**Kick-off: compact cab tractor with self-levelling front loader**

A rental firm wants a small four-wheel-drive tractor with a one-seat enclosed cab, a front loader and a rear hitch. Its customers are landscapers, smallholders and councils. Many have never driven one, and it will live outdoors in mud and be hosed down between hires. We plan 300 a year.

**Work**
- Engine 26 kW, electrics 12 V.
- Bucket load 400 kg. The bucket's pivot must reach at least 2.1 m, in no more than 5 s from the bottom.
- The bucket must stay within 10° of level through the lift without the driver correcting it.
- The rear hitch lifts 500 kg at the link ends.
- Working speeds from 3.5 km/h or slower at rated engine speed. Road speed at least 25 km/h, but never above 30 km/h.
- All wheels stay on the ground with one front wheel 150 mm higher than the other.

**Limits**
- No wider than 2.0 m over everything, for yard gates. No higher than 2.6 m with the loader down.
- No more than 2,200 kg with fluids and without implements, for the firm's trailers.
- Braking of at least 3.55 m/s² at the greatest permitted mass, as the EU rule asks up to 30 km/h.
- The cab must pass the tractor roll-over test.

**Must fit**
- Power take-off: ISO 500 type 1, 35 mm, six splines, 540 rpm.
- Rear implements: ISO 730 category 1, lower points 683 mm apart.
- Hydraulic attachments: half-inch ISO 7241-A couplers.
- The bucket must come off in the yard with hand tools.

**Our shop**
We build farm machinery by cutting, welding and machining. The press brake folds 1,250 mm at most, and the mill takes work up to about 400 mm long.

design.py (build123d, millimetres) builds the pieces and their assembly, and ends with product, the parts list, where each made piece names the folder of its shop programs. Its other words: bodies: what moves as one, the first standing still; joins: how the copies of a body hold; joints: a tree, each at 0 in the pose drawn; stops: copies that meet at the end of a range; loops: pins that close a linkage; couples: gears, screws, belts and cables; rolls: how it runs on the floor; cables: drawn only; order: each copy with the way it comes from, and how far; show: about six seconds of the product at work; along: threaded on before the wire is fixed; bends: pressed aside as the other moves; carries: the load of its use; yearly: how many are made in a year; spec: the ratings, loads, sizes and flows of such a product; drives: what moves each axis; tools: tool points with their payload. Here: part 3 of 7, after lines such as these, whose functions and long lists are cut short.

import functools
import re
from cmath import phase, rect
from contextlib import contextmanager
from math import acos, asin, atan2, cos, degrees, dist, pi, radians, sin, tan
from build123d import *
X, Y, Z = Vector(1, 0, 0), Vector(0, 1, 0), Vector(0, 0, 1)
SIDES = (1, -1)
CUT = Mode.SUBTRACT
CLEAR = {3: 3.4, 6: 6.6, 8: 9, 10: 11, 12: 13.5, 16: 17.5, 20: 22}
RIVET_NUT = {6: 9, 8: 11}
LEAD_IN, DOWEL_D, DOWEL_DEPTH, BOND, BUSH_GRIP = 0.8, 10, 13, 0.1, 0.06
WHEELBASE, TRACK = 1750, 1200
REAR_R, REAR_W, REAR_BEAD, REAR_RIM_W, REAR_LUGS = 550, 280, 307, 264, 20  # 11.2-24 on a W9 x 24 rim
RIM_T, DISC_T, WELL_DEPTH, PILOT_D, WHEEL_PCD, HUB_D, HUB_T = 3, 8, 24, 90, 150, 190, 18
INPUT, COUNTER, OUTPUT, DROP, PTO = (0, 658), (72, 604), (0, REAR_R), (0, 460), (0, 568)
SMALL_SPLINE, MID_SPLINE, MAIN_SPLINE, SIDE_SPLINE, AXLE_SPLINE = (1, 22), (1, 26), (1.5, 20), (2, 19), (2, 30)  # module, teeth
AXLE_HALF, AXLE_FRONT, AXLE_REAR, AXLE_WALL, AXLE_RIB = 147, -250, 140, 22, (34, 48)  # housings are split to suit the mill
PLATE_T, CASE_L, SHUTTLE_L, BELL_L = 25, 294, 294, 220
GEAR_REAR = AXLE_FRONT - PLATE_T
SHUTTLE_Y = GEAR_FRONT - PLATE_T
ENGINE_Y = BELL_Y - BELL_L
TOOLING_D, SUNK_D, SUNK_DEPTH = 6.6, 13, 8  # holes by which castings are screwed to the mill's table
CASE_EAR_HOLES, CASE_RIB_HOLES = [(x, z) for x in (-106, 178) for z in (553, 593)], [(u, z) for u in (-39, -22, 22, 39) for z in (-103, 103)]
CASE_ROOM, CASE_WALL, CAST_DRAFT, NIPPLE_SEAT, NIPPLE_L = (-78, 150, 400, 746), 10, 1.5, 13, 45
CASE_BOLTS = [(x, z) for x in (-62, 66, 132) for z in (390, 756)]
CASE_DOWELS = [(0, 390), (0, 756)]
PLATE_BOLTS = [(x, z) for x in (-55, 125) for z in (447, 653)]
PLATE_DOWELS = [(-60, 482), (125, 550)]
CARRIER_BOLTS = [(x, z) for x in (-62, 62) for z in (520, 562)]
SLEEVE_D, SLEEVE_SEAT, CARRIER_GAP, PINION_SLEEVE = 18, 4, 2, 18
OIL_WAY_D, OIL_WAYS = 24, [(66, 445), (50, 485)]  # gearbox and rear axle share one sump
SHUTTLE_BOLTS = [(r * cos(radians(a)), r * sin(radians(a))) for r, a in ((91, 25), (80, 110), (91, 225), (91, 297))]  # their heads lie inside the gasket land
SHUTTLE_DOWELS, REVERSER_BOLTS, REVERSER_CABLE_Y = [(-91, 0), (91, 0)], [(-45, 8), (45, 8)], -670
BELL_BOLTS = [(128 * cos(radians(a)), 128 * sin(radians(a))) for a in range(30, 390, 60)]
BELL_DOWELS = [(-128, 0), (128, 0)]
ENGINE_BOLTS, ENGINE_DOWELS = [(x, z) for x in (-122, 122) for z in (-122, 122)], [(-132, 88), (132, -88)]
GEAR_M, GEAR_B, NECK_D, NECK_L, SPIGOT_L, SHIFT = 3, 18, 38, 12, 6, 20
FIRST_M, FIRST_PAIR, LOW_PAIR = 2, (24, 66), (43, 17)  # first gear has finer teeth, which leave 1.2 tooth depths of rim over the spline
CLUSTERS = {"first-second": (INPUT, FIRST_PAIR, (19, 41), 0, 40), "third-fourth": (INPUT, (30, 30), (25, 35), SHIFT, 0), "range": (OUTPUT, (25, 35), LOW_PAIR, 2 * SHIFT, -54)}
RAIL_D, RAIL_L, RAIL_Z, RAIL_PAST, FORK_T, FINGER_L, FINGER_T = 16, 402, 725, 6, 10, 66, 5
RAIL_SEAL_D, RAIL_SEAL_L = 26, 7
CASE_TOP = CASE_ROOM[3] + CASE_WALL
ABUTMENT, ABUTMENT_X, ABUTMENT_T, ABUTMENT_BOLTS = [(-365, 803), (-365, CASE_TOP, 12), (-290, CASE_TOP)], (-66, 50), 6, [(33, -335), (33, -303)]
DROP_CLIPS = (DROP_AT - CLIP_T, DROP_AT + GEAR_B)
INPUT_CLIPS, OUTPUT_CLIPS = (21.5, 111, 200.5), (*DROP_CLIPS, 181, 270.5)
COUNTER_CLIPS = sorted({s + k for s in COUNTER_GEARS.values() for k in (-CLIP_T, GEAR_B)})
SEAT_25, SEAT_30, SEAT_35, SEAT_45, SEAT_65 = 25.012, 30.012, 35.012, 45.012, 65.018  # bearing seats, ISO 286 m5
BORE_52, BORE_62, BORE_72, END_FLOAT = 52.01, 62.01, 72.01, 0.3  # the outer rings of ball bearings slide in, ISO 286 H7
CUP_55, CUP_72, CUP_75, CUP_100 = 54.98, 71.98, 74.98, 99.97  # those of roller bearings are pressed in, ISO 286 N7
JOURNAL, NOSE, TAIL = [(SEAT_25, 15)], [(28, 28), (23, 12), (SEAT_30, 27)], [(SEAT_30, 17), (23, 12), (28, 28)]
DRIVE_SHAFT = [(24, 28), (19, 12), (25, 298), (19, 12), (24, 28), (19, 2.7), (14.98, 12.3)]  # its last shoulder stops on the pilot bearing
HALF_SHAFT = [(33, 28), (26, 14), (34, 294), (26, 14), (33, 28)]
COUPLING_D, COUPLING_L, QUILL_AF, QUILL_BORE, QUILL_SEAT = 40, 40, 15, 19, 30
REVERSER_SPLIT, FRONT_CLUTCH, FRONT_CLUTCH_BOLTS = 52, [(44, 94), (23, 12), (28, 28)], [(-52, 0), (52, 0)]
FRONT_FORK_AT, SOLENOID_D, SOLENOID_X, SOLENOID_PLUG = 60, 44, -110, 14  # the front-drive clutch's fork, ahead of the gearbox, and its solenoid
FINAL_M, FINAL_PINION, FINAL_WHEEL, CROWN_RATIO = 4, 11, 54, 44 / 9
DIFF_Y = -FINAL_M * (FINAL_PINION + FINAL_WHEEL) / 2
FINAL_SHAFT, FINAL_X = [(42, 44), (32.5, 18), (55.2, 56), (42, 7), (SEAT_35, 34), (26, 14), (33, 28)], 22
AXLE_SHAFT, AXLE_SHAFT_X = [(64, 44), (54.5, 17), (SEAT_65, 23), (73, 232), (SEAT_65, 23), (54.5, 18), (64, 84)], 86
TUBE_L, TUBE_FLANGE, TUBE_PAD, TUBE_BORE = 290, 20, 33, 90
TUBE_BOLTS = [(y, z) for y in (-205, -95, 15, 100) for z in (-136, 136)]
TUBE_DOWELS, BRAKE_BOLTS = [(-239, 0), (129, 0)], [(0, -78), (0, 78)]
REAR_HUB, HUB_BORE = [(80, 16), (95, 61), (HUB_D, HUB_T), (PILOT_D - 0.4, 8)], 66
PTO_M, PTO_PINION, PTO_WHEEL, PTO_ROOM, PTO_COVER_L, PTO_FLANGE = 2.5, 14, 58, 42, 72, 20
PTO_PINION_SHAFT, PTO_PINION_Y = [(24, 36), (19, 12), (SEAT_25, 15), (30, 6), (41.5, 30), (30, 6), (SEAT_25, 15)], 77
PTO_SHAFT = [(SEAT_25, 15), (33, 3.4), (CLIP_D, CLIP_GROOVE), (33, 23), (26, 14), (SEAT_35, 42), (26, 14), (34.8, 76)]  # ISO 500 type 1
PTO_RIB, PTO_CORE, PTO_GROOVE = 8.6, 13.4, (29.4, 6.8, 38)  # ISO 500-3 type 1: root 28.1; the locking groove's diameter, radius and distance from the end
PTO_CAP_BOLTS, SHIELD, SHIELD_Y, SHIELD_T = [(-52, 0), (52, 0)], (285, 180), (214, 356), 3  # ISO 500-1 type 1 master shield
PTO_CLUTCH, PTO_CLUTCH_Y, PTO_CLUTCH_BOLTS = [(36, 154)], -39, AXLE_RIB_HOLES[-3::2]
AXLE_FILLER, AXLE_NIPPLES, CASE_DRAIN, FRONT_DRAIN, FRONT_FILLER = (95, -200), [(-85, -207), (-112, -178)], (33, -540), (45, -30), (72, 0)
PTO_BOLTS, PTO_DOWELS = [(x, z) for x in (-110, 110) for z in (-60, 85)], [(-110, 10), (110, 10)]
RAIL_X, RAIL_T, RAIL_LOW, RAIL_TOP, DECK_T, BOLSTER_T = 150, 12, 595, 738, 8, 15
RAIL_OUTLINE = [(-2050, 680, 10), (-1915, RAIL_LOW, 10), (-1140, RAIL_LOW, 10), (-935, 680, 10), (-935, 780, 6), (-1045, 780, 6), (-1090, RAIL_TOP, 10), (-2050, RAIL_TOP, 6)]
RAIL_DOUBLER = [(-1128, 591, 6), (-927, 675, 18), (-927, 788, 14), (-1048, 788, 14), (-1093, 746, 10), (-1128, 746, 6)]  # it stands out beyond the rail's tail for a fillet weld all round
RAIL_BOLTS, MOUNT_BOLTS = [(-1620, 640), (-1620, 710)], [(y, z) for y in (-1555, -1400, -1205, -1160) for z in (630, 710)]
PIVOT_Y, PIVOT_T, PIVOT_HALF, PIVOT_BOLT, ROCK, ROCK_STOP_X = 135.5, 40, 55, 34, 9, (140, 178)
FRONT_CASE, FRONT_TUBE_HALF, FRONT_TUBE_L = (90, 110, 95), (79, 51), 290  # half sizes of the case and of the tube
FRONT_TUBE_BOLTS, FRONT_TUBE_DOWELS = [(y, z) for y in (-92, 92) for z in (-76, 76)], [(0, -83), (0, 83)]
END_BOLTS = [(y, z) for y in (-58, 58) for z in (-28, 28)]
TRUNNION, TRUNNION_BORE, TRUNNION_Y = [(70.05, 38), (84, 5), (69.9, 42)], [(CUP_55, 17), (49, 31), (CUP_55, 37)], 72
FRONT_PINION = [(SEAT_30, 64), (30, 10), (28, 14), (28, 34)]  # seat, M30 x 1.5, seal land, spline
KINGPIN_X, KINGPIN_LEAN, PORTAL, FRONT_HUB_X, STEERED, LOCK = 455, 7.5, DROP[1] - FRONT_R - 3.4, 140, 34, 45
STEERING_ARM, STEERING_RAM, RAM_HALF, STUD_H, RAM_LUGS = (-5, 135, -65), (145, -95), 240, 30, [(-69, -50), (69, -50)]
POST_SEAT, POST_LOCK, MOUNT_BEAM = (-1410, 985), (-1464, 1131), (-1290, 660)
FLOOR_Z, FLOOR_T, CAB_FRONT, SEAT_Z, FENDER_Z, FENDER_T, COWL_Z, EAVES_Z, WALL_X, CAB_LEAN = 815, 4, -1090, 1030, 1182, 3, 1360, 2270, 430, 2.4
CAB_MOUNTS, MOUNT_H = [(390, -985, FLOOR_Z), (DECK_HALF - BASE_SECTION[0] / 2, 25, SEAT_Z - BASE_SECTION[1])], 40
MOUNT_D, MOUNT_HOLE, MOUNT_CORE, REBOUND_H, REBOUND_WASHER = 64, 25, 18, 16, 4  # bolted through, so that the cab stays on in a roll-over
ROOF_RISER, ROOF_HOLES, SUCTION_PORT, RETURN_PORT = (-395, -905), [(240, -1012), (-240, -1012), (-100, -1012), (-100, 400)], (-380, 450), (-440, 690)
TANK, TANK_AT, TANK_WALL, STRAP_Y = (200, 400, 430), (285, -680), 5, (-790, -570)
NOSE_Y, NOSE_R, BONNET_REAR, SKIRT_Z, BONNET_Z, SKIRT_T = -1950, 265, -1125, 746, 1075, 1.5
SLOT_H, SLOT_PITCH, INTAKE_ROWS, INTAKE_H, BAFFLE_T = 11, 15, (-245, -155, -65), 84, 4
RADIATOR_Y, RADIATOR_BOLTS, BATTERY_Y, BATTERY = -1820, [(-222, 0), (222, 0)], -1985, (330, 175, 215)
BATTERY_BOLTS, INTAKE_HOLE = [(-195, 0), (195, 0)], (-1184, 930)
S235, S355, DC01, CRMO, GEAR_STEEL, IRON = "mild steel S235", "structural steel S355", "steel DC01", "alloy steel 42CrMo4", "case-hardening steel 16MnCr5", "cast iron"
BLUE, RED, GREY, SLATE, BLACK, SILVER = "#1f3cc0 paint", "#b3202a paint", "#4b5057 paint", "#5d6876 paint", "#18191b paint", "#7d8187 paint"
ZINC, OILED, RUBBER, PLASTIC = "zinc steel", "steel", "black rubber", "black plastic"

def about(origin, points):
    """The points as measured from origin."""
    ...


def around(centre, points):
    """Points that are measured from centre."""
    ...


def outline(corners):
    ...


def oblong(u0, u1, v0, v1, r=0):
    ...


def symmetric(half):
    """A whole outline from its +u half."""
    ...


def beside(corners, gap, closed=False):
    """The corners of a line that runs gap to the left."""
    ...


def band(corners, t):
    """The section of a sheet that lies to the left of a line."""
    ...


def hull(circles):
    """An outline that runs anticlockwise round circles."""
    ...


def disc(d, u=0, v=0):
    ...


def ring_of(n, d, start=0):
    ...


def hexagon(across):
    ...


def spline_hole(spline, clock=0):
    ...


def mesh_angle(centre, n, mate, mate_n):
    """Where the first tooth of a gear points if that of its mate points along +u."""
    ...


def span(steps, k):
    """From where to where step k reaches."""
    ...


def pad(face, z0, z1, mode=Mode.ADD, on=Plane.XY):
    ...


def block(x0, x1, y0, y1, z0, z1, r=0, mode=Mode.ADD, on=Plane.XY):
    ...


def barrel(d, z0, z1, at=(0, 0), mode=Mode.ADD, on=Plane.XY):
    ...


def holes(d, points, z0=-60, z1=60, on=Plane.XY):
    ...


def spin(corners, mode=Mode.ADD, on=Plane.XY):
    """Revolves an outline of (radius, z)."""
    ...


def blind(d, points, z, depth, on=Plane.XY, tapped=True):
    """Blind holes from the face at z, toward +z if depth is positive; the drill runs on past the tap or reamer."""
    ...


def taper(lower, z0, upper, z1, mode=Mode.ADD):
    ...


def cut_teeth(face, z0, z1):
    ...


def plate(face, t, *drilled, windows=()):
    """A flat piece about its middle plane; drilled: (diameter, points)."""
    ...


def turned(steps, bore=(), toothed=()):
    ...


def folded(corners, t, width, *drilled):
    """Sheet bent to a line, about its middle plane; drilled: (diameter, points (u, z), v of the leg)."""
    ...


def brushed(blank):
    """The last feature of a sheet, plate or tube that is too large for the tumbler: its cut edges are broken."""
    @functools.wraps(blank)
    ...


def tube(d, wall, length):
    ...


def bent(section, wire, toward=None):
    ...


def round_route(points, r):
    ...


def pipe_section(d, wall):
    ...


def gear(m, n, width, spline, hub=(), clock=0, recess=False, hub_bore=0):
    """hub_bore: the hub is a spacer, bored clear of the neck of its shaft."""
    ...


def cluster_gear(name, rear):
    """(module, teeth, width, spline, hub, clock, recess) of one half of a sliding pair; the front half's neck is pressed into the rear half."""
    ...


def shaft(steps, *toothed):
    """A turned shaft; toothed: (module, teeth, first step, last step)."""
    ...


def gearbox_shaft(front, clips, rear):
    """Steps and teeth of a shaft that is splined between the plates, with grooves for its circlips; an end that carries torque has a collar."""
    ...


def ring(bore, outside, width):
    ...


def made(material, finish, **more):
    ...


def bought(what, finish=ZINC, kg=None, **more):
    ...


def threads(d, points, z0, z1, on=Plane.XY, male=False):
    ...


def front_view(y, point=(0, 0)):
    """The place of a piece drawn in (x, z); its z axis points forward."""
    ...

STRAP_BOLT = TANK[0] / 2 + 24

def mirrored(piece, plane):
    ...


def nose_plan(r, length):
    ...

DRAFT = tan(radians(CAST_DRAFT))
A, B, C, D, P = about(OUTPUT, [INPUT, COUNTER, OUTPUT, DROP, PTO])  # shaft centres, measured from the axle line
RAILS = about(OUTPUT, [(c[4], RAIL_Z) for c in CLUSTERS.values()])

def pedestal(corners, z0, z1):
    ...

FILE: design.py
def axle_tube_form(stock=0):
    with BuildPart() as part:
        pedestal(beside(oblong(AXLE_FRONT, AXLE_REAR, 1 - AXLE_HALF, AXLE_HALF - 1, 12), -stock * DRAFT, True), -stock, TUBE_FLANGE)
        pedestal(oblong(-200, 78, -98, 98, 45), TUBE_FLANGE, TUBE_PAD)
        spin([(0, TUBE_PAD), (69.5, TUBE_PAD), (65, TUBE_PAD, 4), (59.5, TUBE_L + stock), (0, TUBE_L + stock)])
    return part.part


@made("ductile iron", BLACK)
def make_axle_tube():
    with BuildPart() as part:
        add(axle_tube_form())
        barrel(TUBE_BORE, 0, TUBE_L, mode=CUT)
        barrel(CUP_100, 0, 23, mode=CUT)
        barrel(CUP_100, TUBE_L - 35, TUBE_L, mode=CUT)
        barrel(CUP_72, 0, 17, (DIFF_Y, 0), CUT)
        barrel(55, 0, TUBE_PAD, (DIFF_Y, 0), CUT)
        holes(CLEAR[12], TUBE_BOLTS)
        blind(DOWEL_D, TUBE_DOWELS, 0, DOWEL_DEPTH, tapped=False)
        holes(12, around((DIFF_Y, 0), BRAKE_BOLTS))
    return part.part


def case_section():
    """The gearbox case across its length: drafted walls, with a rib for each screw and dowel."""
    x0, x1, z0, z1 = (size + k * CASE_WALL for size, k in zip(CASE_ROOM, (-1, 1, -1, 1)))
    belly = (z1 - z0) / 2 * DRAFT
    wall = outline(about(OUTPUT, [(x0, z0, 20), (x1, z0, 20), (x1 + belly, (z0 + z1) / 2), (x1, z1, 20), (x0, z1, 20), (x0 - belly, (z0 + z1) / 2)]))
    return wall.fuse(*(disc(28, *p) for p in about(OUTPUT, [(x, z + (2 if z < 500 else -2)) for x, z in CASE_BOLTS + CASE_DOWELS]))).clean().face()


def case_room():
    return outline(about(OUTPUT, oblong(*CASE_ROOM, 12)))


def case_form(stock=0):
    (x0, low), (x1, high) = about(OUTPUT, CASE_EAR_HOLES[::3])
    ears = oblong(x0 - 8, x1 + 8, -8, 8, 3)
    with BuildPart() as part:
        pad(case_section(), -stock, CASE_L + stock)
        for s in SIDES:
            loft([Pos(0, (low + high) / 2 + s * v, CASE_L / 2) * Plane.XZ.location * outline(beside(ears, v * DRAFT, True)) for v in (0, 32)], ruled=True)
    return part.part


@made(IRON, BLACK)
def make_gearbox_case():
    with BuildPart() as part:
        add(case_form())
        holes(TOOLING_D, about(OUTPUT, CASE_EAR_HOLES), 0, CASE_L)
        pad(case_room(), 0, CASE_L, CUT)
        for d, (y, z) in ((33, SUCTION_PORT), (20, RETURN_PORT)):
            holes(d, [(z - REAR_R, GEAR_REAR - y)], -110, -70, Plane.YZ)
        holes(16, [(CASE_DRAIN[0], GEAR_REAR - CASE_DRAIN[1])], 0, 200, Plane.XZ)
        holes(8, [(x, GEAR_REAR - y) for x, y in ABUTMENT_BOLTS], -250, 0, Plane.XZ)
        for z, way in ((0, 1), (CASE_L, -1)):
            blind(10, about(OUTPUT, CASE_BOLTS), z, way * 19)
            blind(DOWEL_D, about(OUTPUT, CASE_DOWELS), z, way * DOWEL_DEPTH, tapped=False)
    return part.part


def bearing_plate_outline():
    return outline(about(OUTPUT, oblong(-106, 166, 376, 770, 25)))


def bearing_plate(inner, through, shut, sunk):
    """A wall of the gearbox; its bearing seats and sunk screws open to the face at z = inner."""
    way = -1 if inner else 1
    pad(bearing_plate_outline(), 0, PLATE_T)
    for d, width, seats in ((BORE_62, 16, through), (BORE_52, 15, shut)):
        holes(d, seats, inner, inner + way * (width if inner else width + END_FLOAT))
    holes(40, shut, inner, inner + way * 17)
    holes(47, through)
    holes(RAIL_D, RAILS)
    holes(RAIL_SEAL_D, RAILS, PLATE_T - inner, PLATE_T - inner - way * RAIL_SEAL_L)
    holes(CLEAR[10], about(OUTPUT, CASE_BOLTS))
    holes(CLEAR[12], sunk)
    holes(20, sunk, inner, inner + way * 13)
    blind(DOWEL_D, about(OUTPUT, CASE_DOWELS), inner, way * DOWEL_DEPTH, tapped=False)


@made(S235, BLACK)
@brushed
def make_rear_bearing_plate():
    with BuildPart() as part:
        bearing_plate(PLATE_T, [C], [A, B, D], about(OUTPUT, PLATE_BOLTS + CARRIER_BOLTS))
        holes(40, [A])
        holes(OIL_WAY_D, about(OUTPUT, OIL_WAYS))
        holes(DOWEL_D, about(OUTPUT, PLATE_DOWELS))
    return part.part


@made(S235, BLACK)
@brushed
def make_front_bearing_plate():
    with BuildPart() as part:
        bearing_plate(0, [A, D], [B, C], around(A, SHUTTLE_BOLTS + REVERSER_BOLTS) + around(D, FRONT_CLUTCH_BOLTS))
        holes(DOWEL_D, around(A, SHUTTLE_DOWELS))
    return part.part


def shuttle_form(stock=0):
    neck = SHUTTLE_L - 20
    with BuildPart() as part:
        spin([(0, -stock), (104 - stock * DRAFT, -stock), (104 + neck * DRAFT, neck, 4), (141, neck), (141 + (20 + stock) * DRAFT, SHUTTLE_L + stock), (0, SHUTTLE_L + stock)])
    return part.part


def shuttle_room(past=0):
    with BuildPart() as part:
        barrel(190, -past, SHUTTLE_L + past)
        for x, z in SHUTTLE_BOLTS + SHUTTLE_DOWELS:  # bosses on the wall
            pad(hull([(x, z, 14), (1.3 * x, 1.3 * z, 14)]), -past, 40, CUT)
    return part.part


@made(IRON, BLACK)
def make_shuttle_housing():
    with BuildPart() as part:
        add(shuttle_form())
        add(shuttle_room(), mode=CUT)
        blind(12, SHUTTLE_BOLTS, 0, 22)
        blind(DOWEL_D, SHUTTLE_DOWELS, 0, DOWEL_DEPTH, tapped=False)
        holes(CLEAR[12] + 1, BELL_BOLTS, SHUTTLE_L - 22, SHUTTLE_L)
        blind(DOWEL_D, BELL_DOWELS, SHUTTLE_L, -DOWEL_DEPTH, tapped=False)
        holes(20, [(0, 200)], -120, -80, Plane.YZ)
        holes(8, [(0, SHUTTLE_Y - REVERSER_CABLE_Y)], -120, -80, Plane.XZ)
    return part.part


def bell_form(stock=0):
    neck = BELL_L - 20
    with BuildPart() as part:
        spin([(0, -stock), (140 - stock * DRAFT, -stock), (140 + neck * DRAFT, neck), (0, neck)])
        pedestal(beside(oblong(-147, 147, -147, 147, 24), -stock * DRAFT, True), BELL_L + stock, neck)
    return part.part


def bell_room(past=0):
    with BuildPart() as part:
        spin([(0, -past), (114, -past), (114, 34, 8), (130, 56, 8), (134, BELL_L), *([(134, BELL_L + past)] if past else []), (0, BELL_L + past)])
    return part.part


@made(IRON, BLACK)
def make_clutch_housing():
    with BuildPart() as part:
        add(bell_form())
        add(bell_room(), mode=CUT)
        blind(12, BELL_BOLTS, 0, 24)
        blind(DOWEL_D, BELL_DOWELS, 0, DOWEL_DEPTH, tapped=False)
        holes(CLEAR[16], ENGINE_BOLTS, BELL_L - 22, BELL_L)
        blind(DOWEL_D, ENGINE_DOWELS, BELL_L, -DOWEL_DEPTH, tapped=False)
    return part.part


def pto_outline(wall):
    return hull([(*P, 78 + wall), (*A, 30 + wall)])


def pto_cover_form(stock=0):
    with BuildPart() as part:
        pedestal(beside(oblong(-128, 128, -90, 146.5, 18), -stock * DRAFT, True), -stock, PTO_FLANGE)
        taper(pto_outline(7.5), PTO_FLANGE, pto_outline(6), PTO_COVER_L + stock)
    return part.part


def pto_room(past=0):
    with BuildPart() as part:
        taper(pto_outline(0), 0, pto_outline(-1.5), PTO_ROOM)
        if past:
            pad(pto_outline(0), -past, 0)
    return part.part


@made(IRON, BLACK)
def make_take_off_cover():
    with BuildPart() as part:
        add(pto_cover_form())
        add(pto_room(), mode=CUT)
        barrel(BORE_52, 0, PTO_ROOM + 15 + END_FLOAT, A, CUT)
        barrel(40, 0, PTO_ROOM + 17, A, CUT)
        barrel(BORE_72, 0, PTO_ROOM + 17 + END_FLOAT, P, CUT)
        barrel(55, 0, PTO_COVER_L, P, CUT)
        holes(CLEAR[12], PTO_BOLTS)
        blind(8, around(P, PTO_CAP_BOLTS), PTO_COVER_L, -16)
        blind(DOWEL_D, PTO_DOWELS, 0, DOWEL_DEPTH, tapped=False)
    return part.part


# ---------------------------------------------------------------- shafts and gears
SHAFTS = {
    "input": gearbox_shaft(NOSE, INPUT_CLIPS, JOURNAL),
    "counter": gearbox_shaft(JOURNAL, COUNTER_CLIPS, JOURNAL),
    "output": gearbox_shaft(JOURNAL, OUTPUT_CLIPS, TAIL),
    "drop": gearbox_shaft(NOSE, DROP_CLIPS, JOURNAL),
    "drive": (DRIVE_SHAFT, (*SMALL_SPLINE, 0, 0), (*SMALL_SPLINE, 4, 4)),
    "half": (HALF_SHAFT, (*MAIN_SPLINE, 0, 0), (*MAIN_SPLINE, 4, 4)),
    "final": (FINAL_SHAFT, (*SIDE_SPLINE, 0, 0), (FINAL_M, FINAL_PINION, 2, 3), (*MAIN_SPLINE, 6, 6)),  # the bearing stands against the stubs of the teeth
    "axle": (AXLE_SHAFT, (*AXLE_SPLINE, 0, 0), (*AXLE_SPLINE, 6, 6)),
    "take-off pinion": (PTO_PINION_SHAFT, (*SMALL_SPLINE, 0, 0), (PTO_M, PTO_PINION, 4, 4)),
    "take-off": (PTO_SHAFT, (*MAIN_SPLINE, 1, 3)),
}
FINAL_GEAR = (FINAL_M, FINAL_WHEEL, 54, AXLE_SPLINE, ((80, 8),), 180 / FINAL_WHEEL, False, HUB_BORE)
PTO_GEAR = (PTO_M, PTO_WHEEL, 32, MAIN_SPLINE, ((46, 5),), mesh_angle(PTO, PTO_WHEEL, INPUT, PTO_PINION), False, 36)


@made(CRMO, OILED)
def make_input_shaft():
    with BuildPart() as part:
        add(shaft(*SHAFTS["input"]))
        barrel(QUILL_BORE, 0, span(SHAFTS["input"][0], -1)[1], mode=CUT)
    return part.part


@made(CRMO, OILED)
def make_countershaft():
    return shaft(*SHAFTS["counter"])


@made(CRMO, OILED)
def make_output_shaft():
    return shaft(*SHAFTS["output"])


@made(CRMO, OILED)
def make_drop_shaft():
    return shaft(*SHAFTS["drop"])


@made(CRMO, OILED)
def make_drive_shaft():
    return shaft(*SHAFTS["drive"])


@made(CRMO, OILED)
def make_half_shaft():
    return shaft(*SHAFTS["half"])


@made(GEAR_STEEL, OILED)
def make_final_pinion():
    return shaft(*SHAFTS["final"])


@made(CRMO, OILED)
def make_axle_shaft():
    with BuildPart() as part:
        add(shaft(*SHAFTS["axle"]))
        blind(16, [(0, 0)], 0, 32)
        blind(16, [(0, 0)], span(AXLE_SHAFT, -1)[1], -32)
    return part.part


@made(GEAR_STEEL, OILED)
def make_take_off_pinion():
    return shaft(*SHAFTS["take-off pinion"])


@made(CRMO, OILED)
def make_take_off_shaft():
    (d, r, back), end = PTO_GROOVE, span(PTO_SHAFT, -1)[1]
    ribs = [complex(*p) * rect(1, k * pi / 3) for k in range(6) for p in ((PTO_RIB / 2, PTO_CORE), (PTO_RIB / 2, 19), (-PTO_RIB / 2, 19), (-PTO_RIB / 2, PTO_CORE))]
    with BuildPart() as part:
        add(shaft(*SHAFTS["take-off"]))
        add(Pos(0, 0, end - back) * Solid.make_torus(d / 2 + r, r), mode=CUT)
        cut_teeth(outline([(p.real, p.imag) for p in ribs]), span(PTO_SHAFT, -1)[0] - 4, end)
    return part.part


@bought("bolt-on cap for a type 1 take-off stub", BLACK, 0.3)
def make_take_off_cap():
    with BuildPart() as part:
        pad(hull([(*PTO_CAP_BOLTS[0], 12), (0, 0, 38), (*PTO_CAP_BOLTS[1], 12), (0, 0, 38)]), 0, 3)
        spin([(0, 3), (31, 3), (29, 112, 10), (0, 112)])
        spin([(0, 0), (29, 0), (27, 110, 8), (0, 110)], CUT)
        holes(CLEAR[8], PTO_CAP_BOLTS)
    return part.part


@made(GEAR_STEEL, OILED)
def make_gear_17():
    return gear(GEAR_M, 17, GEAR_B, MAIN_SPLINE)


@made(GEAR_STEEL, OILED)
def make_gear_30():
    return gear(GEAR_M, 30, GEAR_B, MAIN_SPLINE)


@made(GEAR_STEEL, OILED)
def make_gear_35():
    return gear(GEAR_M, 35, GEAR_B, MAIN_SPLINE)


@made(GEAR_STEEL, OILED)
def make_gear_41():
    return gear(GEAR_M, 41, GEAR_B, MAIN_SPLINE)


@made(GEAR_STEEL, OILED)
def make_gear_66():
    return gear(FIRST_M, 66, GEAR_B, MAIN_SPLINE)


@made(GEAR_STEEL, OILED)
def make_first_gear():
    return gear(*cluster_gear("first-second", 0))


@made(GEAR_STEEL, OILED)
def make_second_gear():
    return gear(*cluster_gear("first-second", 1))


@made(GEAR_STEEL, OILED)
def make_fourth_gear():
    return gear(*cluster_gear("third-fourth", 0))


@made(GEAR_STEEL, OILED)
def make_third_gear():
    return gear(*cluster_gear("third-fourth", 1))


@made(GEAR_STEEL, OILED)
def make_high_range_gear():
    return gear(*cluster_gear("range", 0))


@made(GEAR_STEEL, OILED)
def make_low_range_gear():
    return gear(*cluster_gear("range", 1))


@made(GEAR_STEEL, OILED)
def make_final_gear():
    return gear(*FINAL_GEAR)


@made(GEAR_STEEL, OILED)
def make_take_off_gear():
    return gear(*PTO_GEAR)


def shift_fork(name):
    """About its rail, the shaft along +u; the jaw opens away from the rail."""
    centre, rail_x = CLUSTERS[name][0], CLUSTERS[name][4]
    reach, jaw = dist(centre, (rail_x, RAIL_Z)), NECK_D / 2 + 0.15
    half = [(-16, -16, 14), (14, -16), (22, -12), (reach - 40, -12), (reach - 16, -jaw - 9, 12), (reach + 12, -jaw - 9, 4), (reach + 12, -jaw), (reach - jaw, -jaw, jaw - 0.5)]
    return plate(outline([*half, *((c[0], -c[1], *c[2:]) for c in half[::-1])]), FORK_T, (RAIL_D, [(0, 0)]))


@made(S355, ZINC)
def make_first_fork():
    return shift_fork("first-second")


@made(S355, ZINC)
def make_third_fork():
    return shift_fork("third-fourth")


@made(S355, ZINC)
def make_range_fork():
    return shift_fork("range")


@made(S355, ZINC)
def make_shift_rail():
    with BuildPart() as part:
        add(turned([(RAIL_D - 0.06, RAIL_L)]))
        blind(8, [(0, 0)], RAIL_L, -14)
    return part.part


@made(S355, ZINC)
def make_shift_finger():
    return plate(hull([(0, 0, 14), (0, -FINGER_L, 9)]), FINGER_T, (CLEAR[8], [(0, 0)]), (CLEAR[6], [(0, -FINGER_L)]))


@made(S355, BLACK)
def make_cable_abutment():
    """Holds the sheaths of the three shift cables; its foot lies between two ribs of the gearbox."""
    width, middle = ABUTMENT_X[1] - ABUTMENT_X[0], sum(ABUTMENT_X) / 2
    with BuildPart() as part:
        add(folded(about(ABUTMENT[1], ABUTMENT), ABUTMENT_T, width, (CLEAR[8], [(y - ABUTMENT[1][0], x - middle) for x, y in ABUTMENT_BOLTS], 0)))
        block(-1, 100, -1, 15, -width / 2, width / 2 - 34, mode=CUT)
        holes(CLEAR[6], [(RAIL_Z + FINGER_L - CASE_TOP, c[4] - middle) for c in CLUSTERS.values()], on=Plane.YZ)
    return part.part


@made(S355, OILED)
def make_spline_coupling():
    with BuildPart() as part:
        add(turned([(COUPLING_D, COUPLING_L)]))
        pad(spline_hole(MID_SPLINE), 0, COUPLING_L, CUT)
    return part.part


PROPELLER_REAR, PROPELLER_FRONT = SHUTTLE_Y - 107, TRUNNION_Y + 90 - WHEELBASE
QUILL_REAR, QUILL_FRONT = PTO_CLUTCH_Y + QUILL_SEAT - END_FLOAT, SHUTTLE_Y - REVERSER_SPLIT - QUILL_SEAT + END_FLOAT


@made(S355, BLACK)
def make_propeller_tube():
    return tube(COUPLING_D, 7, PROPELLER_REAR - PROPELLER_FRONT - 2 * COUPLING_L)


@made(CRMO, OILED)
def make_take_off_quill():
    """Hexagon bar from the engine's side of the shuttle, through the hollow input shaft, to the take-off clutch."""
    with BuildPart() as part:
        pad(hexagon(QUILL_AF), 0, QUILL_REAR - QUILL_FRONT)
    return part.part


DOWEL_SLEEVE = [(SLEEVE_D + 0.03, AXLE_WALL), (SLEEVE_D - 0.03, CARRIER_GAP + SLEEVE_SEAT)]


@made("steel C45", OILED)
def make_dowel_sleeve():
    """Stands on the rear bearing plate and locates the differential's carrier, clear of the cast wall."""
    with BuildPart() as part:
        add(turned(DOWEL_SLEEVE))
        holes(12.5, [(0, 0)])
    return part.part


@made("steel C45", BLACK)
def make_rear_hub():
    with BuildPart() as part:
        add(turned(REAR_HUB))
        barrel(HUB_BORE, *span(REAR_HUB, 0), mode=CUT)
        pad(spline_hole(AXLE_SPLINE), 0, 200, CUT)
        holes(16, ring_of(6, WHEEL_PCD), 0, 200)
    return part.part


@made(S355, ZINC)
def make_shaft_end_plate():
    return plate(disc(80), 8, (CLEAR[16], [(0, 0)]))


REAR_BEVELS, CARRIER_FACE = "spiral bevel reducer 9:44 with locking differential and carrier", DIFF_Y - AXLE_FRONT - AXLE_WALL - CARRIER_GAP


@bought(REAR_BEVELS, OILED, 6, threads=threads(12, about(OUTPUT, CARRIER_BOLTS), CARRIER_FACE - SLEEVE_SEAT, 69, Plane.XZ))
def make_differential_carrier():
    wall = CARRIER_FACE
    with BuildPart() as part:
        for s in SIDES:
            pad(outline([(-wall, -48), (48, -48, 47), (48, 48, 47), (-wall, 48)]), s * 50, s * 74, on=Plane.YZ)
        block(-74, 74, -wall, 8 - wall, -48, 48)
        holes(56.1, [(0, 0)], -74, 74, Plane.YZ)
        holes(38.1, [(0, 0)], 80, wall, Plane.XZ)
        holes(12, about(OUTPUT, CARRIER_BOLTS), 68, wall, Plane.XZ)
        located, *clear, clocked = about(OUTPUT, CARRIER_BOLTS)  # it stands on four sleeves: a round seat locates, and a slot clocks
        holes(SLEEVE_D, [located], wall - SLEEVE_SEAT, wall, Plane.XZ)
        holes(SLEEVE_D + 1, clear, wall - SLEEVE_SEAT, wall, Plane.XZ)
        along = (Vector(clocked) - Vector(located)).normalized()
        pad(hull([(clocked[0] + s * along.X, clocked[1] + s * along.Y, SLEEVE_D / 2) for s in SIDES]), wall - SLEEVE_SEAT, wall, CUT, Plane.XZ)
    return part.part


@bought(REAR_BEVELS, OILED, 9)
def make_rear_differential():
    with BuildPart() as part:
        spin([(0, -74), (28, -74), (28, -49.8), (34, -49.8), (34, -40), (83, -40), (83, -17.9), (56, -12.4), (52, -16), (52, 44, 14), (34, 44), (34, 49.8), (28, 49.8), (28, 74), (0, 74)])
        for s in SIDES:
            pad(spline_hole(SIDE_SPLINE), s * (FINAL_X - 0.3), s * 74, CUT)
    return part.part


@bought(REAR_BEVELS, OILED, 0.3)
def make_rear_bevel_pinion():
    with BuildPart() as part:
        spin([(0, -PINION_SLEEVE), (21, -PINION_SLEEVE), (21, 1.8), (19, 1.8), (19, 10.2), (22, 10.2), (22, 14), (17, 14), (11.4, 42), (0, 42)])
        pad(spline_hole(MID_SPLINE), -PINION_SLEEVE, 10.3, CUT)
    return part.part


DOG_CLUTCH = "cable-worked dog clutch 150 N m"
DOG_CLUTCH_BOLTS = about(A, PTO_CLUTCH_BOLTS)


@bought(DOG_CLUTCH, OILED, 1.1, threads=threads(6, DOG_CLUTCH_BOLTS, AXLE_RIB[0], AXLE_RIB[0] - 10, Plane.YZ))
def make_take_off_clutch_case():
    with BuildPart() as part:
        barrel(46, -98, -2, on=Plane.XZ)
        block(-30, AXLE_RIB[0], 2, 98, -26, 12, 6)
        holes(36.1, [(0, 0)], -98, -2, Plane.XZ)
        holes(6, DOG_CLUTCH_BOLTS, AXLE_RIB[0] - 11, AXLE_RIB[0], Plane.YZ)
    return part.part


@bought(DOG_CLUTCH, OILED, 0.9)
def make_take_off_clutch_shaft():
    with BuildPart() as part:
        add(turned(PTO_CLUTCH))
        pad(hexagon(QUILL_AF + 0.15), 0, QUILL_SEAT, CUT)
        pad(spline_hole(SMALL_SPLINE), PTO_PINION_Y - PTO_CLUTCH_Y - END_FLOAT, 200, CUT)
    return part.part


FRONT_DOG_CLUTCH = "spring-engaged dog clutch 800 N m for the front-wheel drive, with release solenoid 12 V 3 A and cable-worked selector"


@bought(FRONT_DOG_CLUTCH, BLACK, 2.6, threads=threads(12, FRONT_CLUTCH_BOLTS, 0, 20))
def make_front_drive_clutch_case():
    with BuildPart() as part:
        pad(hull([(*FRONT_CLUTCH_BOLTS[0], 14), (0, 0, 38), (*FRONT_CLUTCH_BOLTS[1], 14), (0, 0, 38)]), 0, 20)
        spin([(0, 20), (38, 20), (38, 105, 8), (0, 105)])
        barrel(18, 30, 54, (0, FRONT_FORK_AT), on=Plane.YZ)
        barrel(SOLENOID_D, SOLENOID_X, -30, (0, FRONT_FORK_AT), on=Plane.YZ)
        block(-8, 8, FRONT_FORK_AT - 10, FRONT_FORK_AT + 10, SOLENOID_X - SOLENOID_PLUG, SOLENOID_X, 3, on=Plane.YZ)  # sealed, keyed two-pole socket
        barrel(44.1, 5.9, 100.1, mode=CUT)
        barrel(32, 0, 105, mode=CUT)
        holes(12, FRONT_CLUTCH_BOLTS)
    return part.part


@bought(FRONT_DOG_CLUTCH, OILED, 1.2)
def make_front_drive_clutch_shaft():
    with BuildPart() as part:
        add(shaft(FRONT_CLUTCH, (*MID_SPLINE, 2, 2)))
        pad(spline_hole(MID_SPLINE), 0, 36.3, CUT)
    return part.part


def screwed_fitting(d, depth, across, above=(), bore=0):
    """A threaded stud under a hexagon, which carries turned steps."""
    with BuildPart() as part:
        barrel(d, -depth, 0)
        pad(hexagon(across), 0, 8)
        if above:
            add(Pos(0, 0, 8) * turned(above))
        if bore:
            holes(bore, [(0, 0)])
    return part.part


@bought("magnetic oil plug M16 with sealing ring", kg=0.04, threads=threads(16, [(0, 0)], 0, -16, male=True))
def make_oil_plug():
    return screwed_fitting(16, 16, 22)


@bought("oil filler M20 with breather, dipstick and sealing ring", kg=0.12, threads=threads(20, [(0, 0)], 0, -20, male=True))
def make_oil_filler():
    with BuildPart() as part:
        add(screwed_fitting(20, 20, 27, [(20, 10), (36, 18)]))
        barrel(5, -160, 0)
    return part.part


@bought("sealed control cable nipple M16", kg=0.04, threads=threads(16, [(0, 0)], 0, -16, male=True))
def make_cable_nipple():
    return screwed_fitting(16, 16, 22, [(12, 12)], 6)


@bought("hose nipple M20, sealed in its thread", kg=0.06, threads=threads(20, [(0, 0)], 0, -NIPPLE_SEAT, male=True))
def make_hose_nipple():
    return screwed_fitting(20, NIPPLE_SEAT, 27, [(16, NIPPLE_L - NIPPLE_SEAT - 8)], 13)


@bought("hose nipple M33 x 2 for 32 mm suction hose, sealed in its thread", kg=0.15, threads=threads(33, [(0, 0)], 0, -NIPPLE_SEAT, male=True))
def make_suction_nipple():
    return screwed_fitting(33, NIPPLE_SEAT, 41, [(32, NIPPLE_L - NIPPLE_SEAT - 8)], 26)


BRAKE = "hydraulic wet disc brake 600 N m with a lever for the parking cable"


@bought(BRAKE, BLACK, 3)
def make_brake_housing():
    with BuildPart() as part:
        spin([(0, 0), (60, 0), (60, 52, 10), (0, 52)])
        pad(hull([(*p, 17) for p in BRAKE_BOLTS]), 0, 12)
        barrel(40, 0, 44, mode=CUT)
        barrel(106, 12.8, 39.2, mode=CUT)
        holes(CLEAR[12], BRAKE_BOLTS)
    return part.part


@bought(BRAKE, OILED, 1.4)
def make_brake_disc_pack():
    return plate(disc(104), 26, windows=[spline_hole(MAIN_SPLINE)])


REVERSER = "planetary shuttle gearbox 1:1 with through drive and hydraulic clutch release bearing"


@bought(REVERSER, "aluminium", 9, threads=threads(12, REVERSER_BOLTS, 0, 22))
def make_reverser_case():
    with BuildPart() as part:
        spin([(20.1, 0), (57, 0), (57, 126, 12), (24, 126), (24, 404), (40, 404), (40, 424), (14, 424), (14, 118.2), (20.1, 118.2)])
        holes(12, REVERSER_BOLTS, 0, 23)
    return part.part


@bought(REVERSER, OILED, 0.4)
def make_reverser_shaft():
    with BuildPart() as part:
        barrel(40, 6, REVERSER_SPLIT - 0.2)
        pad(spline_hole(MID_SPLINE), 6, 42.3, CUT)
        holes(QUILL_BORE + 1, [(0, 0)])
    return part.part


@bought(REVERSER, OILED, 0.5)
def make_reverser_input():
    with BuildPart() as part:
        barrel(40, REVERSER_SPLIT, 118)
        pad(hexagon(QUILL_AF + 0.15), REVERSER_SPLIT, REVERSER_SPLIT + QUILL_SEAT, CUT)
        pad(spline_hole(SMALL_SPLINE), 89.7, 118, CUT)
    return part.part


@bought("dry clutch 9 inch, disc and cover", OILED, 6)
def make_clutch():
    with BuildPart() as part:
        spin([(0, 0), (122, 0), (122, 6), (100, 6), (94, 38, 8), (40, 45), (0, 45)])
        pad(spline_hole(SMALL_SPLINE), 2.7, 32, CUT)
        barrel(30, 0, 2.7, mode=CUT)
        barrel(28, 32, 45, mode=CUT)
        holes(CLEAR[8], ring_of(6, 222))
    return part.part


# ---------------------------------------------------------------- engine and its bay
ENGINE, FAN_Z, BELT_Y = "three-cylinder diesel engine 26 kW, 105 N m at 2350 rpm, with 12 V starter and 500 W alternator", 270, 582
PULLEYS = [(0, 0, 48), (165, 190, 32), (0, FAN_Z, 42)]
SILENCER, SILENCER_MIDDLE, HEAT_SHIELD = (193, 305), 260, [(-58, -66), (62, -66, 3), (62, 67, 3), (-58, 67)]
HEAT_SHIELD_L, HEAT_FLAP = 304, (116, 120)  # the flap's length and width; it stands between the silencer and the intake hose
SILENCER_BOSSES, CABLE_CLIPS = [(0, SILENCER_MIDDLE + s * 100) for s in SIDES], [(120, y, INPUT[1] + 108) for y in (-1545, -1440)]
BLOCK_BOLTS = about((ENGINE_Y, INPUT[1]), RAIL_BOLTS + MOUNT_BOLTS)

@bought(ENGINE, "#2b2d30 paint", 168, threads=threads(16, ENGINE_BOLTS, 0, 24, Plane.XZ) + [t for s in SIDES for t in threads(16, BLOCK_BOLTS, s * RAIL_X, s * (RAIL_X - 32), Plane.YZ)])
def make_engine_block():
    with BuildPart() as part:
        block(-147, 147, -147, 147, 0, 24, 24, on=Plane.XZ)
        block(-RAIL_X, RAIL_X, -572, -24, -48, 95, 14)  # crankcase
        block(-120, 120, -165, -40, 34, 400, 30, on=Plane.XZ)  # sump
        block(-95, 95, -545, -40, 95, 340, 25)  # cylinders and head
        block(-68, 68, 300, 402, 70, 510, 28, on=Plane.XZ)  # rocker cover
        block(-228, 110, 96, 215, 530, 572, 30, on=Plane.XZ)  # timing case
        barrel(96, 540, 574, (0, FAN_Z), on=Plane.XZ)  # water pump
        for s in SIDES:
            barrel(52, 110, 470, (s * 112, 305), on=Plane.XZ)  # manifolds
        block(-165, -95, -330, -150, 130, 230, 12)  # injection pump
        for y in (-290, -240, -190):
            barrel(18, 230, 270, (-135, y))
        barrel(84, -215, -95, (-85, 160), on=Plane.YZ)  # oil filter
        barrel(50.1, 0, 572, mode=CUT, on=Plane.XZ)
        barrel(20.1, 545, 574, (0, FAN_Z), CUT, Plane.XZ)
        holes(16, ENGINE_BOLTS, 0, 25, Plane.XZ)
        holes(DOWEL_D, ENGINE_DOWELS, 0, DOWEL_DEPTH, Plane.XZ)
        for s in SIDES:
            holes(16, BLOCK_BOLTS, s * (RAIL_X - 33), s * RAIL_X, Plane.YZ)
    return part.part


@bought(ENGINE, OILED, 32, threads=threads(8, ring_of(6, 222), -43, -27))
def make_crankshaft():
    with BuildPart() as part:
        spin([(0, -43), (124, -43), (124, -8), (40, -8), (40, -0.2), (25, -0.2), (25, 572.2), (40, 572.2), (40, 578), (48, 578), (48, 600), (0, 600)])
        holes(8, ring_of(6, 222), -43, -26)
        barrel(34.98, -43, -32, mode=CUT)  # seat of the pilot bearing
        barrel(28, -43, -28, mode=CUT)
    return part.part


@bought(ENGINE, "white plastic", 1.5)
def make_engine_fan():
    with BuildPart() as part:
        spin([(0, 546), (10, 546), (10, 578), (42, 578), (42, 600), (25, 600), (25, 620), (48, 620), (48, 660), (0, 660)])
        for k in range(6):
            block(-36, 36, -1.5, 1.5, 34, 158, on=Plane(Pos(0, 0, 640) * Rot(0, 0, 60 * k) * Rot(-28, 0, 0) * Plane.YZ.location))
    return part.part


@bought(ENGINE, RUBBER, 0.15, material="rubber")
def make_fan_belt():
    return plate(hull([(u, v, r + 6) for u, v, r in PULLEYS]), 13, windows=[hull(PULLEYS)])


@bought(ENGINE, "aluminium", 4)
def make_alternator():
    with BuildPart() as part:
        spin([(0, 430), (55, 430, 12), (55, 570, 12), (12, 570), (12, 578), (32, 578), (32, 600), (0, 600)])
    return part.part


@bought(ENGINE, BLACK, 5)
def make_starter_motor():
    with BuildPart() as part:
        barrel(90, 30, 230)
        barrel(48, 30, 150, (10, 60))
    return part.part


@bought(ENGINE, "#3a3532 paint", 5, threads=threads(6, SILENCER_BOSSES, -66, -54, Plane.XZ))
def make_silencer():
    with BuildPart() as part:
        spin([(0, 110), (55, 110, 18), (55, 410, 18), (0, 410)])
        add(bent(pipe_section(38, 1.5), round_route([(10, -40, 365), (10, -410, 365), (10, -450, 310)], 45)))
        for at in SILENCER_BOSSES:
            barrel(16, -66, -50, at, on=Plane.XZ)
        holes(6, SILENCER_BOSSES, -66, -53, Plane.XZ)
    return part.part


@bought(ENGINE, "#b9b4a6 paint", 0.2)
def make_exhaust_lagging():
    return ring(38, 50, 190)


@bought(ENGINE, ZINC, 0.02)
def make_cable_clip():
    return plate(outline([(-16, -13), (16, -13), (9, 9, 8), (-9, 9, 8)]), 12, (11, [(0, 0)]))


@made("stainless steel 430", "steel")
@brushed
def make_heat_shield():
    side, end, (length, width) = HEAT_SHIELD[1][0], -HEAT_SHIELD_L / 2, HEAT_FLAP
    with BuildPart() as part:
        add(folded(HEAT_SHIELD, 1, HEAT_SHIELD_L, (CLEAR[6], about((0, SILENCER_MIDDLE), SILENCER_BOSSES), HEAT_SHIELD[-1][1])))
        pad(band([(side - length, end - 4), (side, end - 4, 3), (side, end)], 1), -width / 2, width / 2, on=Plane.XZ)
        block(-60, 40, -70, -60, 75, 160, mode=CUT)  # for the tail pipe
    return part.part


@bought(ENGINE, "aluminium", 4)
def make_hydraulic_pump():
    with BuildPart() as part:  # tandem gear pump, 12 + 6 cm3, with its filter
        block(-42, 42, -45, 45, 390, 530, 24)
        barrel(32, 20, 75, (-26, 420), on=Plane.XZ)  # inlet
        barrel(76, 45, 150, (-20, -430), on=Plane.ZX.rotated((0, 90, 0)))
    return part.part


@bought("radiator 400 x 400 with shroud, oil cooler and overflow bottle", BLACK, 9)
def make_radiator():
    with BuildPart() as part:
        block(-238, 238, -22, 22, 0, 6, 8)
        block(-203, 203, 6, 412, -30, 30, 14, on=Plane.XZ)
        for k in range(17):
            block(-187 + 22 * k, -173 + 22 * k, -30, 30, 55, 355, mode=CUT)
        pad(pipe_section(346, 4), -85, -30, on=Plane.XZ.shift_origin((0, 0, INPUT[1] + FAN_Z - SKIRT_Z)))
        barrel(48, 412, 430)
        block(70, 180, -90, -30, 245, 375, 14)
        holes(CLEAR[8], RADIATOR_BOLTS, 0, 6)
    return part.part


BAFFLE_HOLES = [(11, [(s * 228, 830) for s in SIDES]), (7, [(x, 1055) for x in (-220, 210, 220)])]


@made("rubber EPDM", RUBBER)
def make_radiator_baffle():
    """Closes the gap between the radiator and the bonnet, so that hot air can't come round again."""
    half = [(263, SKIRT_Z), (263, BONNET_Z - 1), (234, BONNET_Z - 1), (234, 1196, 40), (100, 1240, 500)]
    return plate(outline(symmetric(half)), BAFFLE_T, *BAFFLE_HOLES, windows=[outline(oblong(-189, 189, SKIRT_Z - 20, SKIRT_Z + 401, 8))])


@bought("lead-acid battery 12 V 100 Ah", PLASTIC, 24)
def make_battery():
    w, d, h = BATTERY
    with BuildPart() as part:
        block(-w / 2, w / 2, 0, h, -d / 2, d / 2, 6, on=Plane.XZ)
        for s in SIDES:
            barrel(18, h, h + 18, (s * 50, 55))
            block(15 - w / 2, w / 2 - 15, s * 27.2 - 12, s * 27.2 + 12, h, h + 6, 4)
    return part.part


@bought("battery terminal clamp with fuses of 300 A and 80 A", "#b3202a plastic", 0.15)
def make_terminal_fuse():
    with BuildPart() as part:
        block(-16, 16, -14, 14, 0, 26, 5)
        barrel(18, 0, 16, mode=CUT)
    return part.part


def strap(w, h, r, bolt, hole):
    """A hat-shaped band over a box, with a foot each side."""
    corners = [(-bolt - 14, 0), (-w / 2, 0, 5), (-w / 2, h, r), (w / 2, h, r), (w / 2, 0, 5), (bolt + 14, 0)]
    return corners, 2, 30, (hole, [(-bolt, 0), (bolt, 0)], 0)


BATTERY_STRAP, TANK_STRAP = strap(BATTERY[0], BATTERY[2], 3, BATTERY_BOLTS[1][0], CLEAR[8]), strap(TANK[0], TANK[2], 25, STRAP_BOLT, RIVET_NUT[8])


@made(S235, BLACK)
@brushed
def make_battery_strap():
    return folded(*BATTERY_STRAP)


@made(S235, BLACK)
@brushed
def make_tank_strap():
    return folded(*TANK_STRAP)


FILLER, FILLER_L = Plane((TANK[0] / 2 + 190, 0, -65), Y, (cos(radians(35)), 0, sin(radians(35)))), 270  # its mouth lies outside the sill
TANK_FACE, OUTLET_L = front_view(TANK_AT[1] - TANK[1] / 2, (TANK_AT[0], FLOOR_Z)), 25
TANK_PORTS, SENDER_AT = [(0, 40 - TANK[2]), (-55, -60), (55, -36)], (0, -56)  # outlet, return and breather


def tank_form():
    (w, d, h), belly = TANK, (STRAP_Y[1] - STRAP_Y[0]) / 2 - 20.6
    with BuildPart() as part:
        block(-w / 2, w / 2, -d / 2, d / 2, -h, 0)
        fillet(part.edges(), 25)
        block(35 - w / 2, w / 2 - 35, -belly, belly, -h - 16, -h, 20)  # stands between the straps
        fillet(part.edges().group_by(Axis.Z)[0], 8)
        fillet([e for e in part.edges() if abs(e.center().Z + h) < 0.01 and abs(e.center().X) < w / 2 - 30 and abs(e.center().Y) < belly + 1], 6)
        barrel(60, -FILLER_L, 0, on=FILLER)
        fillet(part.edges().filter_by(GeomType.ELLIPSE), 8)
    return part.part


@made("HDPE", PLASTIC)
def make_fuel_tank():
    with BuildPart() as part:
        add(tank_form())
        add(tank_form().solid().offset_3d([], -TANK_WALL), mode=CUT)
        barrel(40, -10, 0, mode=CUT, on=FILLER)
        for d, points in ((10, TANK_PORTS), (40, [SENDER_AT])):
            holes(d, points, TANK[1] / 2 - 10, TANK[1] / 2, Plane.XZ)
    return part.part


@bought("unvented push-in filler cap 40 mm", RUBBER, 0.06, material="rubber NBR")
def make_filler_cap():
    with BuildPart() as part:
        barrel(41, -14, 0)
        spin([(0, 0), (30, 0), (30, 14, 5), (0, 14)])
    return part.part


@bought("push-in tank nipple in an NBR bush", RUBBER, 0.02, material="rubber NBR")
def make_tank_outlet():
    with BuildPart() as part:
        spin([(3, -12), (5.4, -12), (5.4, 0), (9, 0), (9, 4), (4.75, 4), (4.75, OUTLET_L), (3, OUTLET_L)])
    return part.part


@bought("push-in fuel level sender 12 V in an NBR bush", RUBBER, 0.1, material="rubber NBR")
def make_fuel_sender():
    with BuildPart() as part:  # its float arm is left off
        spin([(0, -14), (20.5, -14), (20.5, 0), (27, 0), (27, 5), (10, 5), (10, 14), (0, 14)])
    return part.part


# ---------------------------------------------------------------- front support and axle
@made(S355, BLACK)
@brushed
def make_support_rail():
    return plate(outline(about(MOUNT_BEAM, RAIL_OUTLINE)), RAIL_T, (CLEAR[16], about(MOUNT_BEAM, RAIL_BOLTS + MOUNT_BOLTS)))


@made(S355, BLACK)
def make_rail_doubler():
    """Keeps the front cab bearer from twisting the rail's tail in a roll-over."""
    return plate(outline(about(RAIL_DOUBLER[0], RAIL_DOUBLER)), RAIL_T)


@made(S355, BLACK)
@brushed
def make_bolster():
    half = RAIL_X + RAIL_T + 8
    return plate(outline(oblong(-half, half, -190, 165, 12)), BOLSTER_T, (CLEAR[16], [(s * PIVOT_BOLT, k * PIVOT_Y) for s in SIDES for k in SIDES]))


@made(S235, BLACK)
@brushed
def make_nose_deck():
    intakes = [outline(oblong(s * x0, s * x1, y, 90, 8)) for s in SIDES for x0, x1, y in ((8, 138, 58), (174, 245, -8))]
    return plate(nose_plan(NOSE_R, 210), DECK_T, (8, around((0, RADIATOR_Y - NOSE_Y), RADIATOR_BOLTS) + around((0, BATTERY_Y - NOSE_Y), BATTERY_BOLTS)), windows=intakes)


BEARER_SECTION, FRONT_BEARER_L, REAR_BEARER_L = (80, 80, 8), 258, 850
FRONT_BEARER_X = RAIL_X + 2 * RAIL_T + FRONT_BEARER_L / 2


def bearer(length, mounts):
    """Angle bar, its top leg along +u."""
    w, h, t = BEARER_SECTION
    with BuildPart() as part:
        pad(outline([(0, 0), (w, 0), (w, t), (t, t), (t, h), (0, h)]), -length / 2, length / 2)
        holes(MOUNT_HOLE, [(45, z) for z in mounts], -t, 0, Plane.XZ)
    return part.part


@made(S355, BLACK)
def make_front_cab_bearer():
    return bearer(FRONT_BEARER_L, [s * (CAB_MOUNTS[0][0] - FRONT_BEARER_X) for s in SIDES])


@made(S355, BLACK)
def make_rear_cab_bearer():
    return bearer(REAR_BEARER_L, [s * CAB_MOUNTS[1][0] for s in SIDES])


@bought("centre-bonded rubber cab mount 64 x 40 for a 25 hole, flanged steel sleeve for an M12 through bolt", "#202020 paint", 0.3)
def make_cab_mount():
    with BuildPart() as part:
        barrel(MOUNT_D, 0, MOUNT_H)
        barrel(MOUNT_HOLE - 0.2, -BEARER_SECTION[2], 0)
        barrel(MOUNT_CORE, REBOUND_WASHER - REBOUND_H - BEARER_SECTION[2], 0)
        holes(12.5, [(0, 0)])
    return part.part


@bought("rebound ring 64 x 16 for the cab mount, bonded to a steel washer", "#202020 paint", 0.14)
def make_rebound_ring():
    with BuildPart() as part:
        add(ring(CLEAR[12], MOUNT_D, REBOUND_H))
        barrel(MOUNT_CORE + 0.4, 0, REBOUND_H - REBOUND_WASHER, mode=CUT)
    return part.part


PIVOT_TOP = RAIL_LOW - BOLSTER_T - DROP[1]


def pivot_bracket_outline(stock=0):
    return outline([(-PIVOT_HALF, -PIVOT_HALF, PIVOT_HALF), (PIVOT_HALF, -PIVOT_HALF, PIVOT_HALF), (PIVOT_HALF, PIVOT_TOP + stock), (-PIVOT_HALF, PIVOT_TOP + stock)])


@made(S355, BLACK)
def make_pivot_bracket():
    with BuildPart() as part:
        pad(pivot_bracket_outline(), -PIVOT_T / 2, PIVOT_T / 2)
        holes(78, [(0, 0)])
        blind(16, [(s * PIVOT_BOLT, 0) for s in SIDES], -PIVOT_TOP, 30, Plane.XZ)
    return part.part


@made(S355, BLACK)
def make_rocking_stop():
    """Its foot lies on the axle tube at full rock."""
    foot = [complex(x, FRONT_TUBE_HALF[1] - (x - FRONT_CASE[0] - TUBE_FLANGE) * DRAFT) * rect(1, radians(ROCK)) for x in ROCK_STOP_X]
    return plate(outline([*((p.real, p.imag) for p in foot), *((p.real, PIVOT_TOP) for p in foot[::-1])]), BOLSTER_T)


@bought("self-lubricating bronze bush 70 x 78 x 40", "bronze", material="phosphor bronze")
def make_trunnion_bush():
    return ring(70, 78 + BUSH_GRIP, PIVOT_T)


@made("steel C45", OILED)
def make_trunnion():
    return turned(TRUNNION, TRUNNION_BORE)


def front_case_ribs():
    """A cross of ribs that stands out above and below the case."""
    cross = symmetric([(8, -48), (8, -8), (48, -8), (48, 8), (8, 8), (8, 48)])
    with BuildPart() as part:
        for s in SIDES:
            pedestal(beside(cross, -2, True), 0, s * (FRONT_CASE[2] + 16))
    return part.part


def front_case_room(past=0):
    with BuildPart() as part:
        barrel(140, -FRONT_CASE[0] - past, FRONT_CASE[0] + past, on=Plane.YZ)
        barrel(60, -FRONT_CASE[1] - past, FRONT_CASE[1] + past, on=Plane.XZ)
    return part.part


@made("ductile iron", BLACK)
def make_front_axle_case():
    w, d, h = FRONT_CASE
    with BuildPart() as part:
        block(-w, w, -d, d, -h, h)
        add(front_case_ribs())
        for across in (Plane.YZ, Plane.XZ):
            holes(TOOLING_D, CASE_RIB_HOLES, on=across)
        add(front_case_room(), mode=CUT)
        holes(70, [(0, 0)], -d, d, Plane.XZ)
        holes(16, [FRONT_DRAIN], -h, 0)
        holes(16, [FRONT_FILLER], 0, d, Plane.XZ)
        blind(12, RAM_LUGS, -d, 22, Plane.XZ)
        for s in SIDES:
            blind(12, FRONT_TUBE_BOLTS, s * w, -s * 24, Plane.YZ)
            blind(DOWEL_D, FRONT_TUBE_DOWELS, s * w, -s * DOWEL_DEPTH, Plane.YZ, False)
    return part.part


def front_tube_form(stock=0):
    _, d, h = FRONT_CASE
    with BuildPart() as part:
        pedestal(beside(oblong(-d, d, -h, h, 16), -stock * DRAFT, True), -stock, TUBE_FLANGE)
        pedestal(oblong(*(s * half for half in FRONT_TUBE_HALF for s in (-1, 1)), 20), TUBE_FLANGE, FRONT_TUBE_L + stock)
    return part.part


def front_tube_room(past=0):
    with BuildPart() as part:
        barrel(56, -past, FRONT_TUBE_L + past)
        block(-62, 62, -35, 35, 34, FRONT_TUBE_L - 38, 14)
    return part.part


@made("ductile iron", BLACK)
def make_front_axle_tube():
    with BuildPart() as part:
        add(front_tube_form())
        add(front_tube_room(), mode=CUT)
        barrel(CUP_75, 0, 20, mode=CUT)
        barrel(66, 0, 22, mode=CUT)
        holes(CLEAR[12], FRONT_TUBE_BOLTS)
        blind(DOWEL_D, FRONT_TUBE_DOWELS, 0, DOWEL_DEPTH, tapped=False)
        blind(12, END_BOLTS, FRONT_TUBE_L, -22)
    return part.part


FRONT_BEVELS = "spiral bevel reducer 10:37 with differential"


@bought(FRONT_BEVELS, OILED, 6)
def make_front_differential():
    with BuildPart() as part:
        spin([(0, -110), (SEAT_45 / 2, -110), (SEAT_45 / 2, -90), (27, -90), (27, -45), (62, -45), (62, -17.8), (44, -12.9), (42, -15), (42, 45, 12), (27, 45), (27, 90), (SEAT_45 / 2, 90), (SEAT_45 / 2, 110), (0, 110)])
        for s in SIDES:
            pad(spline_hole(MAIN_SPLINE), s * 29.7, s * 60, CUT)
            barrel(34.4, s * 60, s * 110, mode=CUT)
    return part.part


@bought(FRONT_BEVELS, OILED, 0.8, threads=threads(30, [(0, 0)], *span(FRONT_PINION, 1)[::-1], male=True))
def make_front_bevel_pinion():
    with BuildPart() as part:
        add(shaft(FRONT_PINION, (*MID_SPLINE, 3, 3)))
        spin([(0, -28), (11.9, -28), (16.8, -10), (16.8, -8), (18.5, -8), (18.5, 0), (0, 0)])
    return part.part


WHEEL_END = "steered portal bevel reducer 14:19 and 12:39 with hub and sealed bearings"
KINGPIN = Plane((0, 0, 0), Y, (sin(radians(KINGPIN_LEAN)), 0, -cos(radians(KINGPIN_LEAN))))
HUB_AXIS = Plane((0, 0, -PORTAL), Y, X)
END_FACE = FRONT_CASE[0] + FRONT_TUBE_L - KINGPIN_X


@bought(WHEEL_END, BLACK, 5)
def make_kingpin_case():
    with BuildPart() as part:
        block(-72, 72, -42, 42, END_FACE, END_FACE + 12, 13, on=Plane.YZ)
        barrel(76, END_FACE, 0, on=Plane.YZ)
        spin([(0, -58), (40, -58, 10), (40, -11), (27, -8), (27, 30), (38, 30), (38, 42), (26, 42), (26, 140), (0, 140)], on=KINGPIN)
        barrel(42.1, END_FACE, -50, mode=CUT, on=Plane.YZ)
        barrel(49, END_FACE, END_FACE + 4, mode=CUT, on=Plane.YZ)
        barrel(56, -50, -6, mode=CUT, on=Plane.YZ)
        barrel(66, -40, -15, mode=CUT, on=KINGPIN)
        barrel(24.1, -50.2, 140, mode=CUT, on=KINGPIN)
        holes(CLEAR[12], END_BOLTS, END_FACE, END_FACE + 12, Plane.YZ)
    return part.part


@bought(WHEEL_END, OILED, 0.4)
def make_upper_bevel():
    with BuildPart() as part:
        spin([(0, END_FACE + 1), (24, END_FACE + 1), (24, END_FACE + 3.8), (21, END_FACE + 3.8), (21, -49.8), (24, -49.8), (19.8, -34.8), (12.7, -22.7), (0, -22.7)])
        pad(spline_hole(MAIN_SPLINE), END_FACE, END_FACE + 28.3, CUT)
    return part.part


@bought(WHEEL_END, OILED, 1.3)
def make_kingpin_shaft():
    with BuildPart() as part:
        spin([(0, -50), (12, -50), (12, -36), (31.5, -36), (31.5, -24.6), (20.5, -16), (12, -16), (12, 146), (20.2, 146), (25.8, 165.2), (12, 165.2), (12, 180), (0, 180)])
    return part.part


@bought(WHEEL_END, BLACK, 9)
def make_left_swivel_case():
    stud = Plane(STEERING_ARM, Y, -KINGPIN.z_dir)
    with BuildPart() as part:
        spin([(0, 42.2), (40, 42.2), (40, 190, 10), (0, 190)], on=KINGPIN)
        spin([(0, 22), (95, 22, 6), (95, 84, 10), (50, 96), (50, 121.8), (0, 121.8)], on=HUB_AXIS)
        pad(hull([(-118, -14, 26), (0, 0, 20)]), -STUD_H - 10, 10 - STUD_H, on=stud)
        barrel(84, -60, 42.2, mode=CUT, on=KINGPIN)
        barrel(52.2, 42, 171, mode=CUT, on=KINGPIN)
        barrel(24.1, 42, 180.2, mode=CUT, on=KINGPIN)
        barrel(172, 37, 72.2, mode=CUT, on=HUB_AXIS)
        barrel(60.1, 44, 122, mode=CUT, on=HUB_AXIS)
        holes(16.1, [(0, 0)], on=stud)
    return part.part


@bought(WHEEL_END, BLACK, 9)
def make_right_swivel_case():
    return mirrored(make_left_swivel_case(), Plane.XZ)
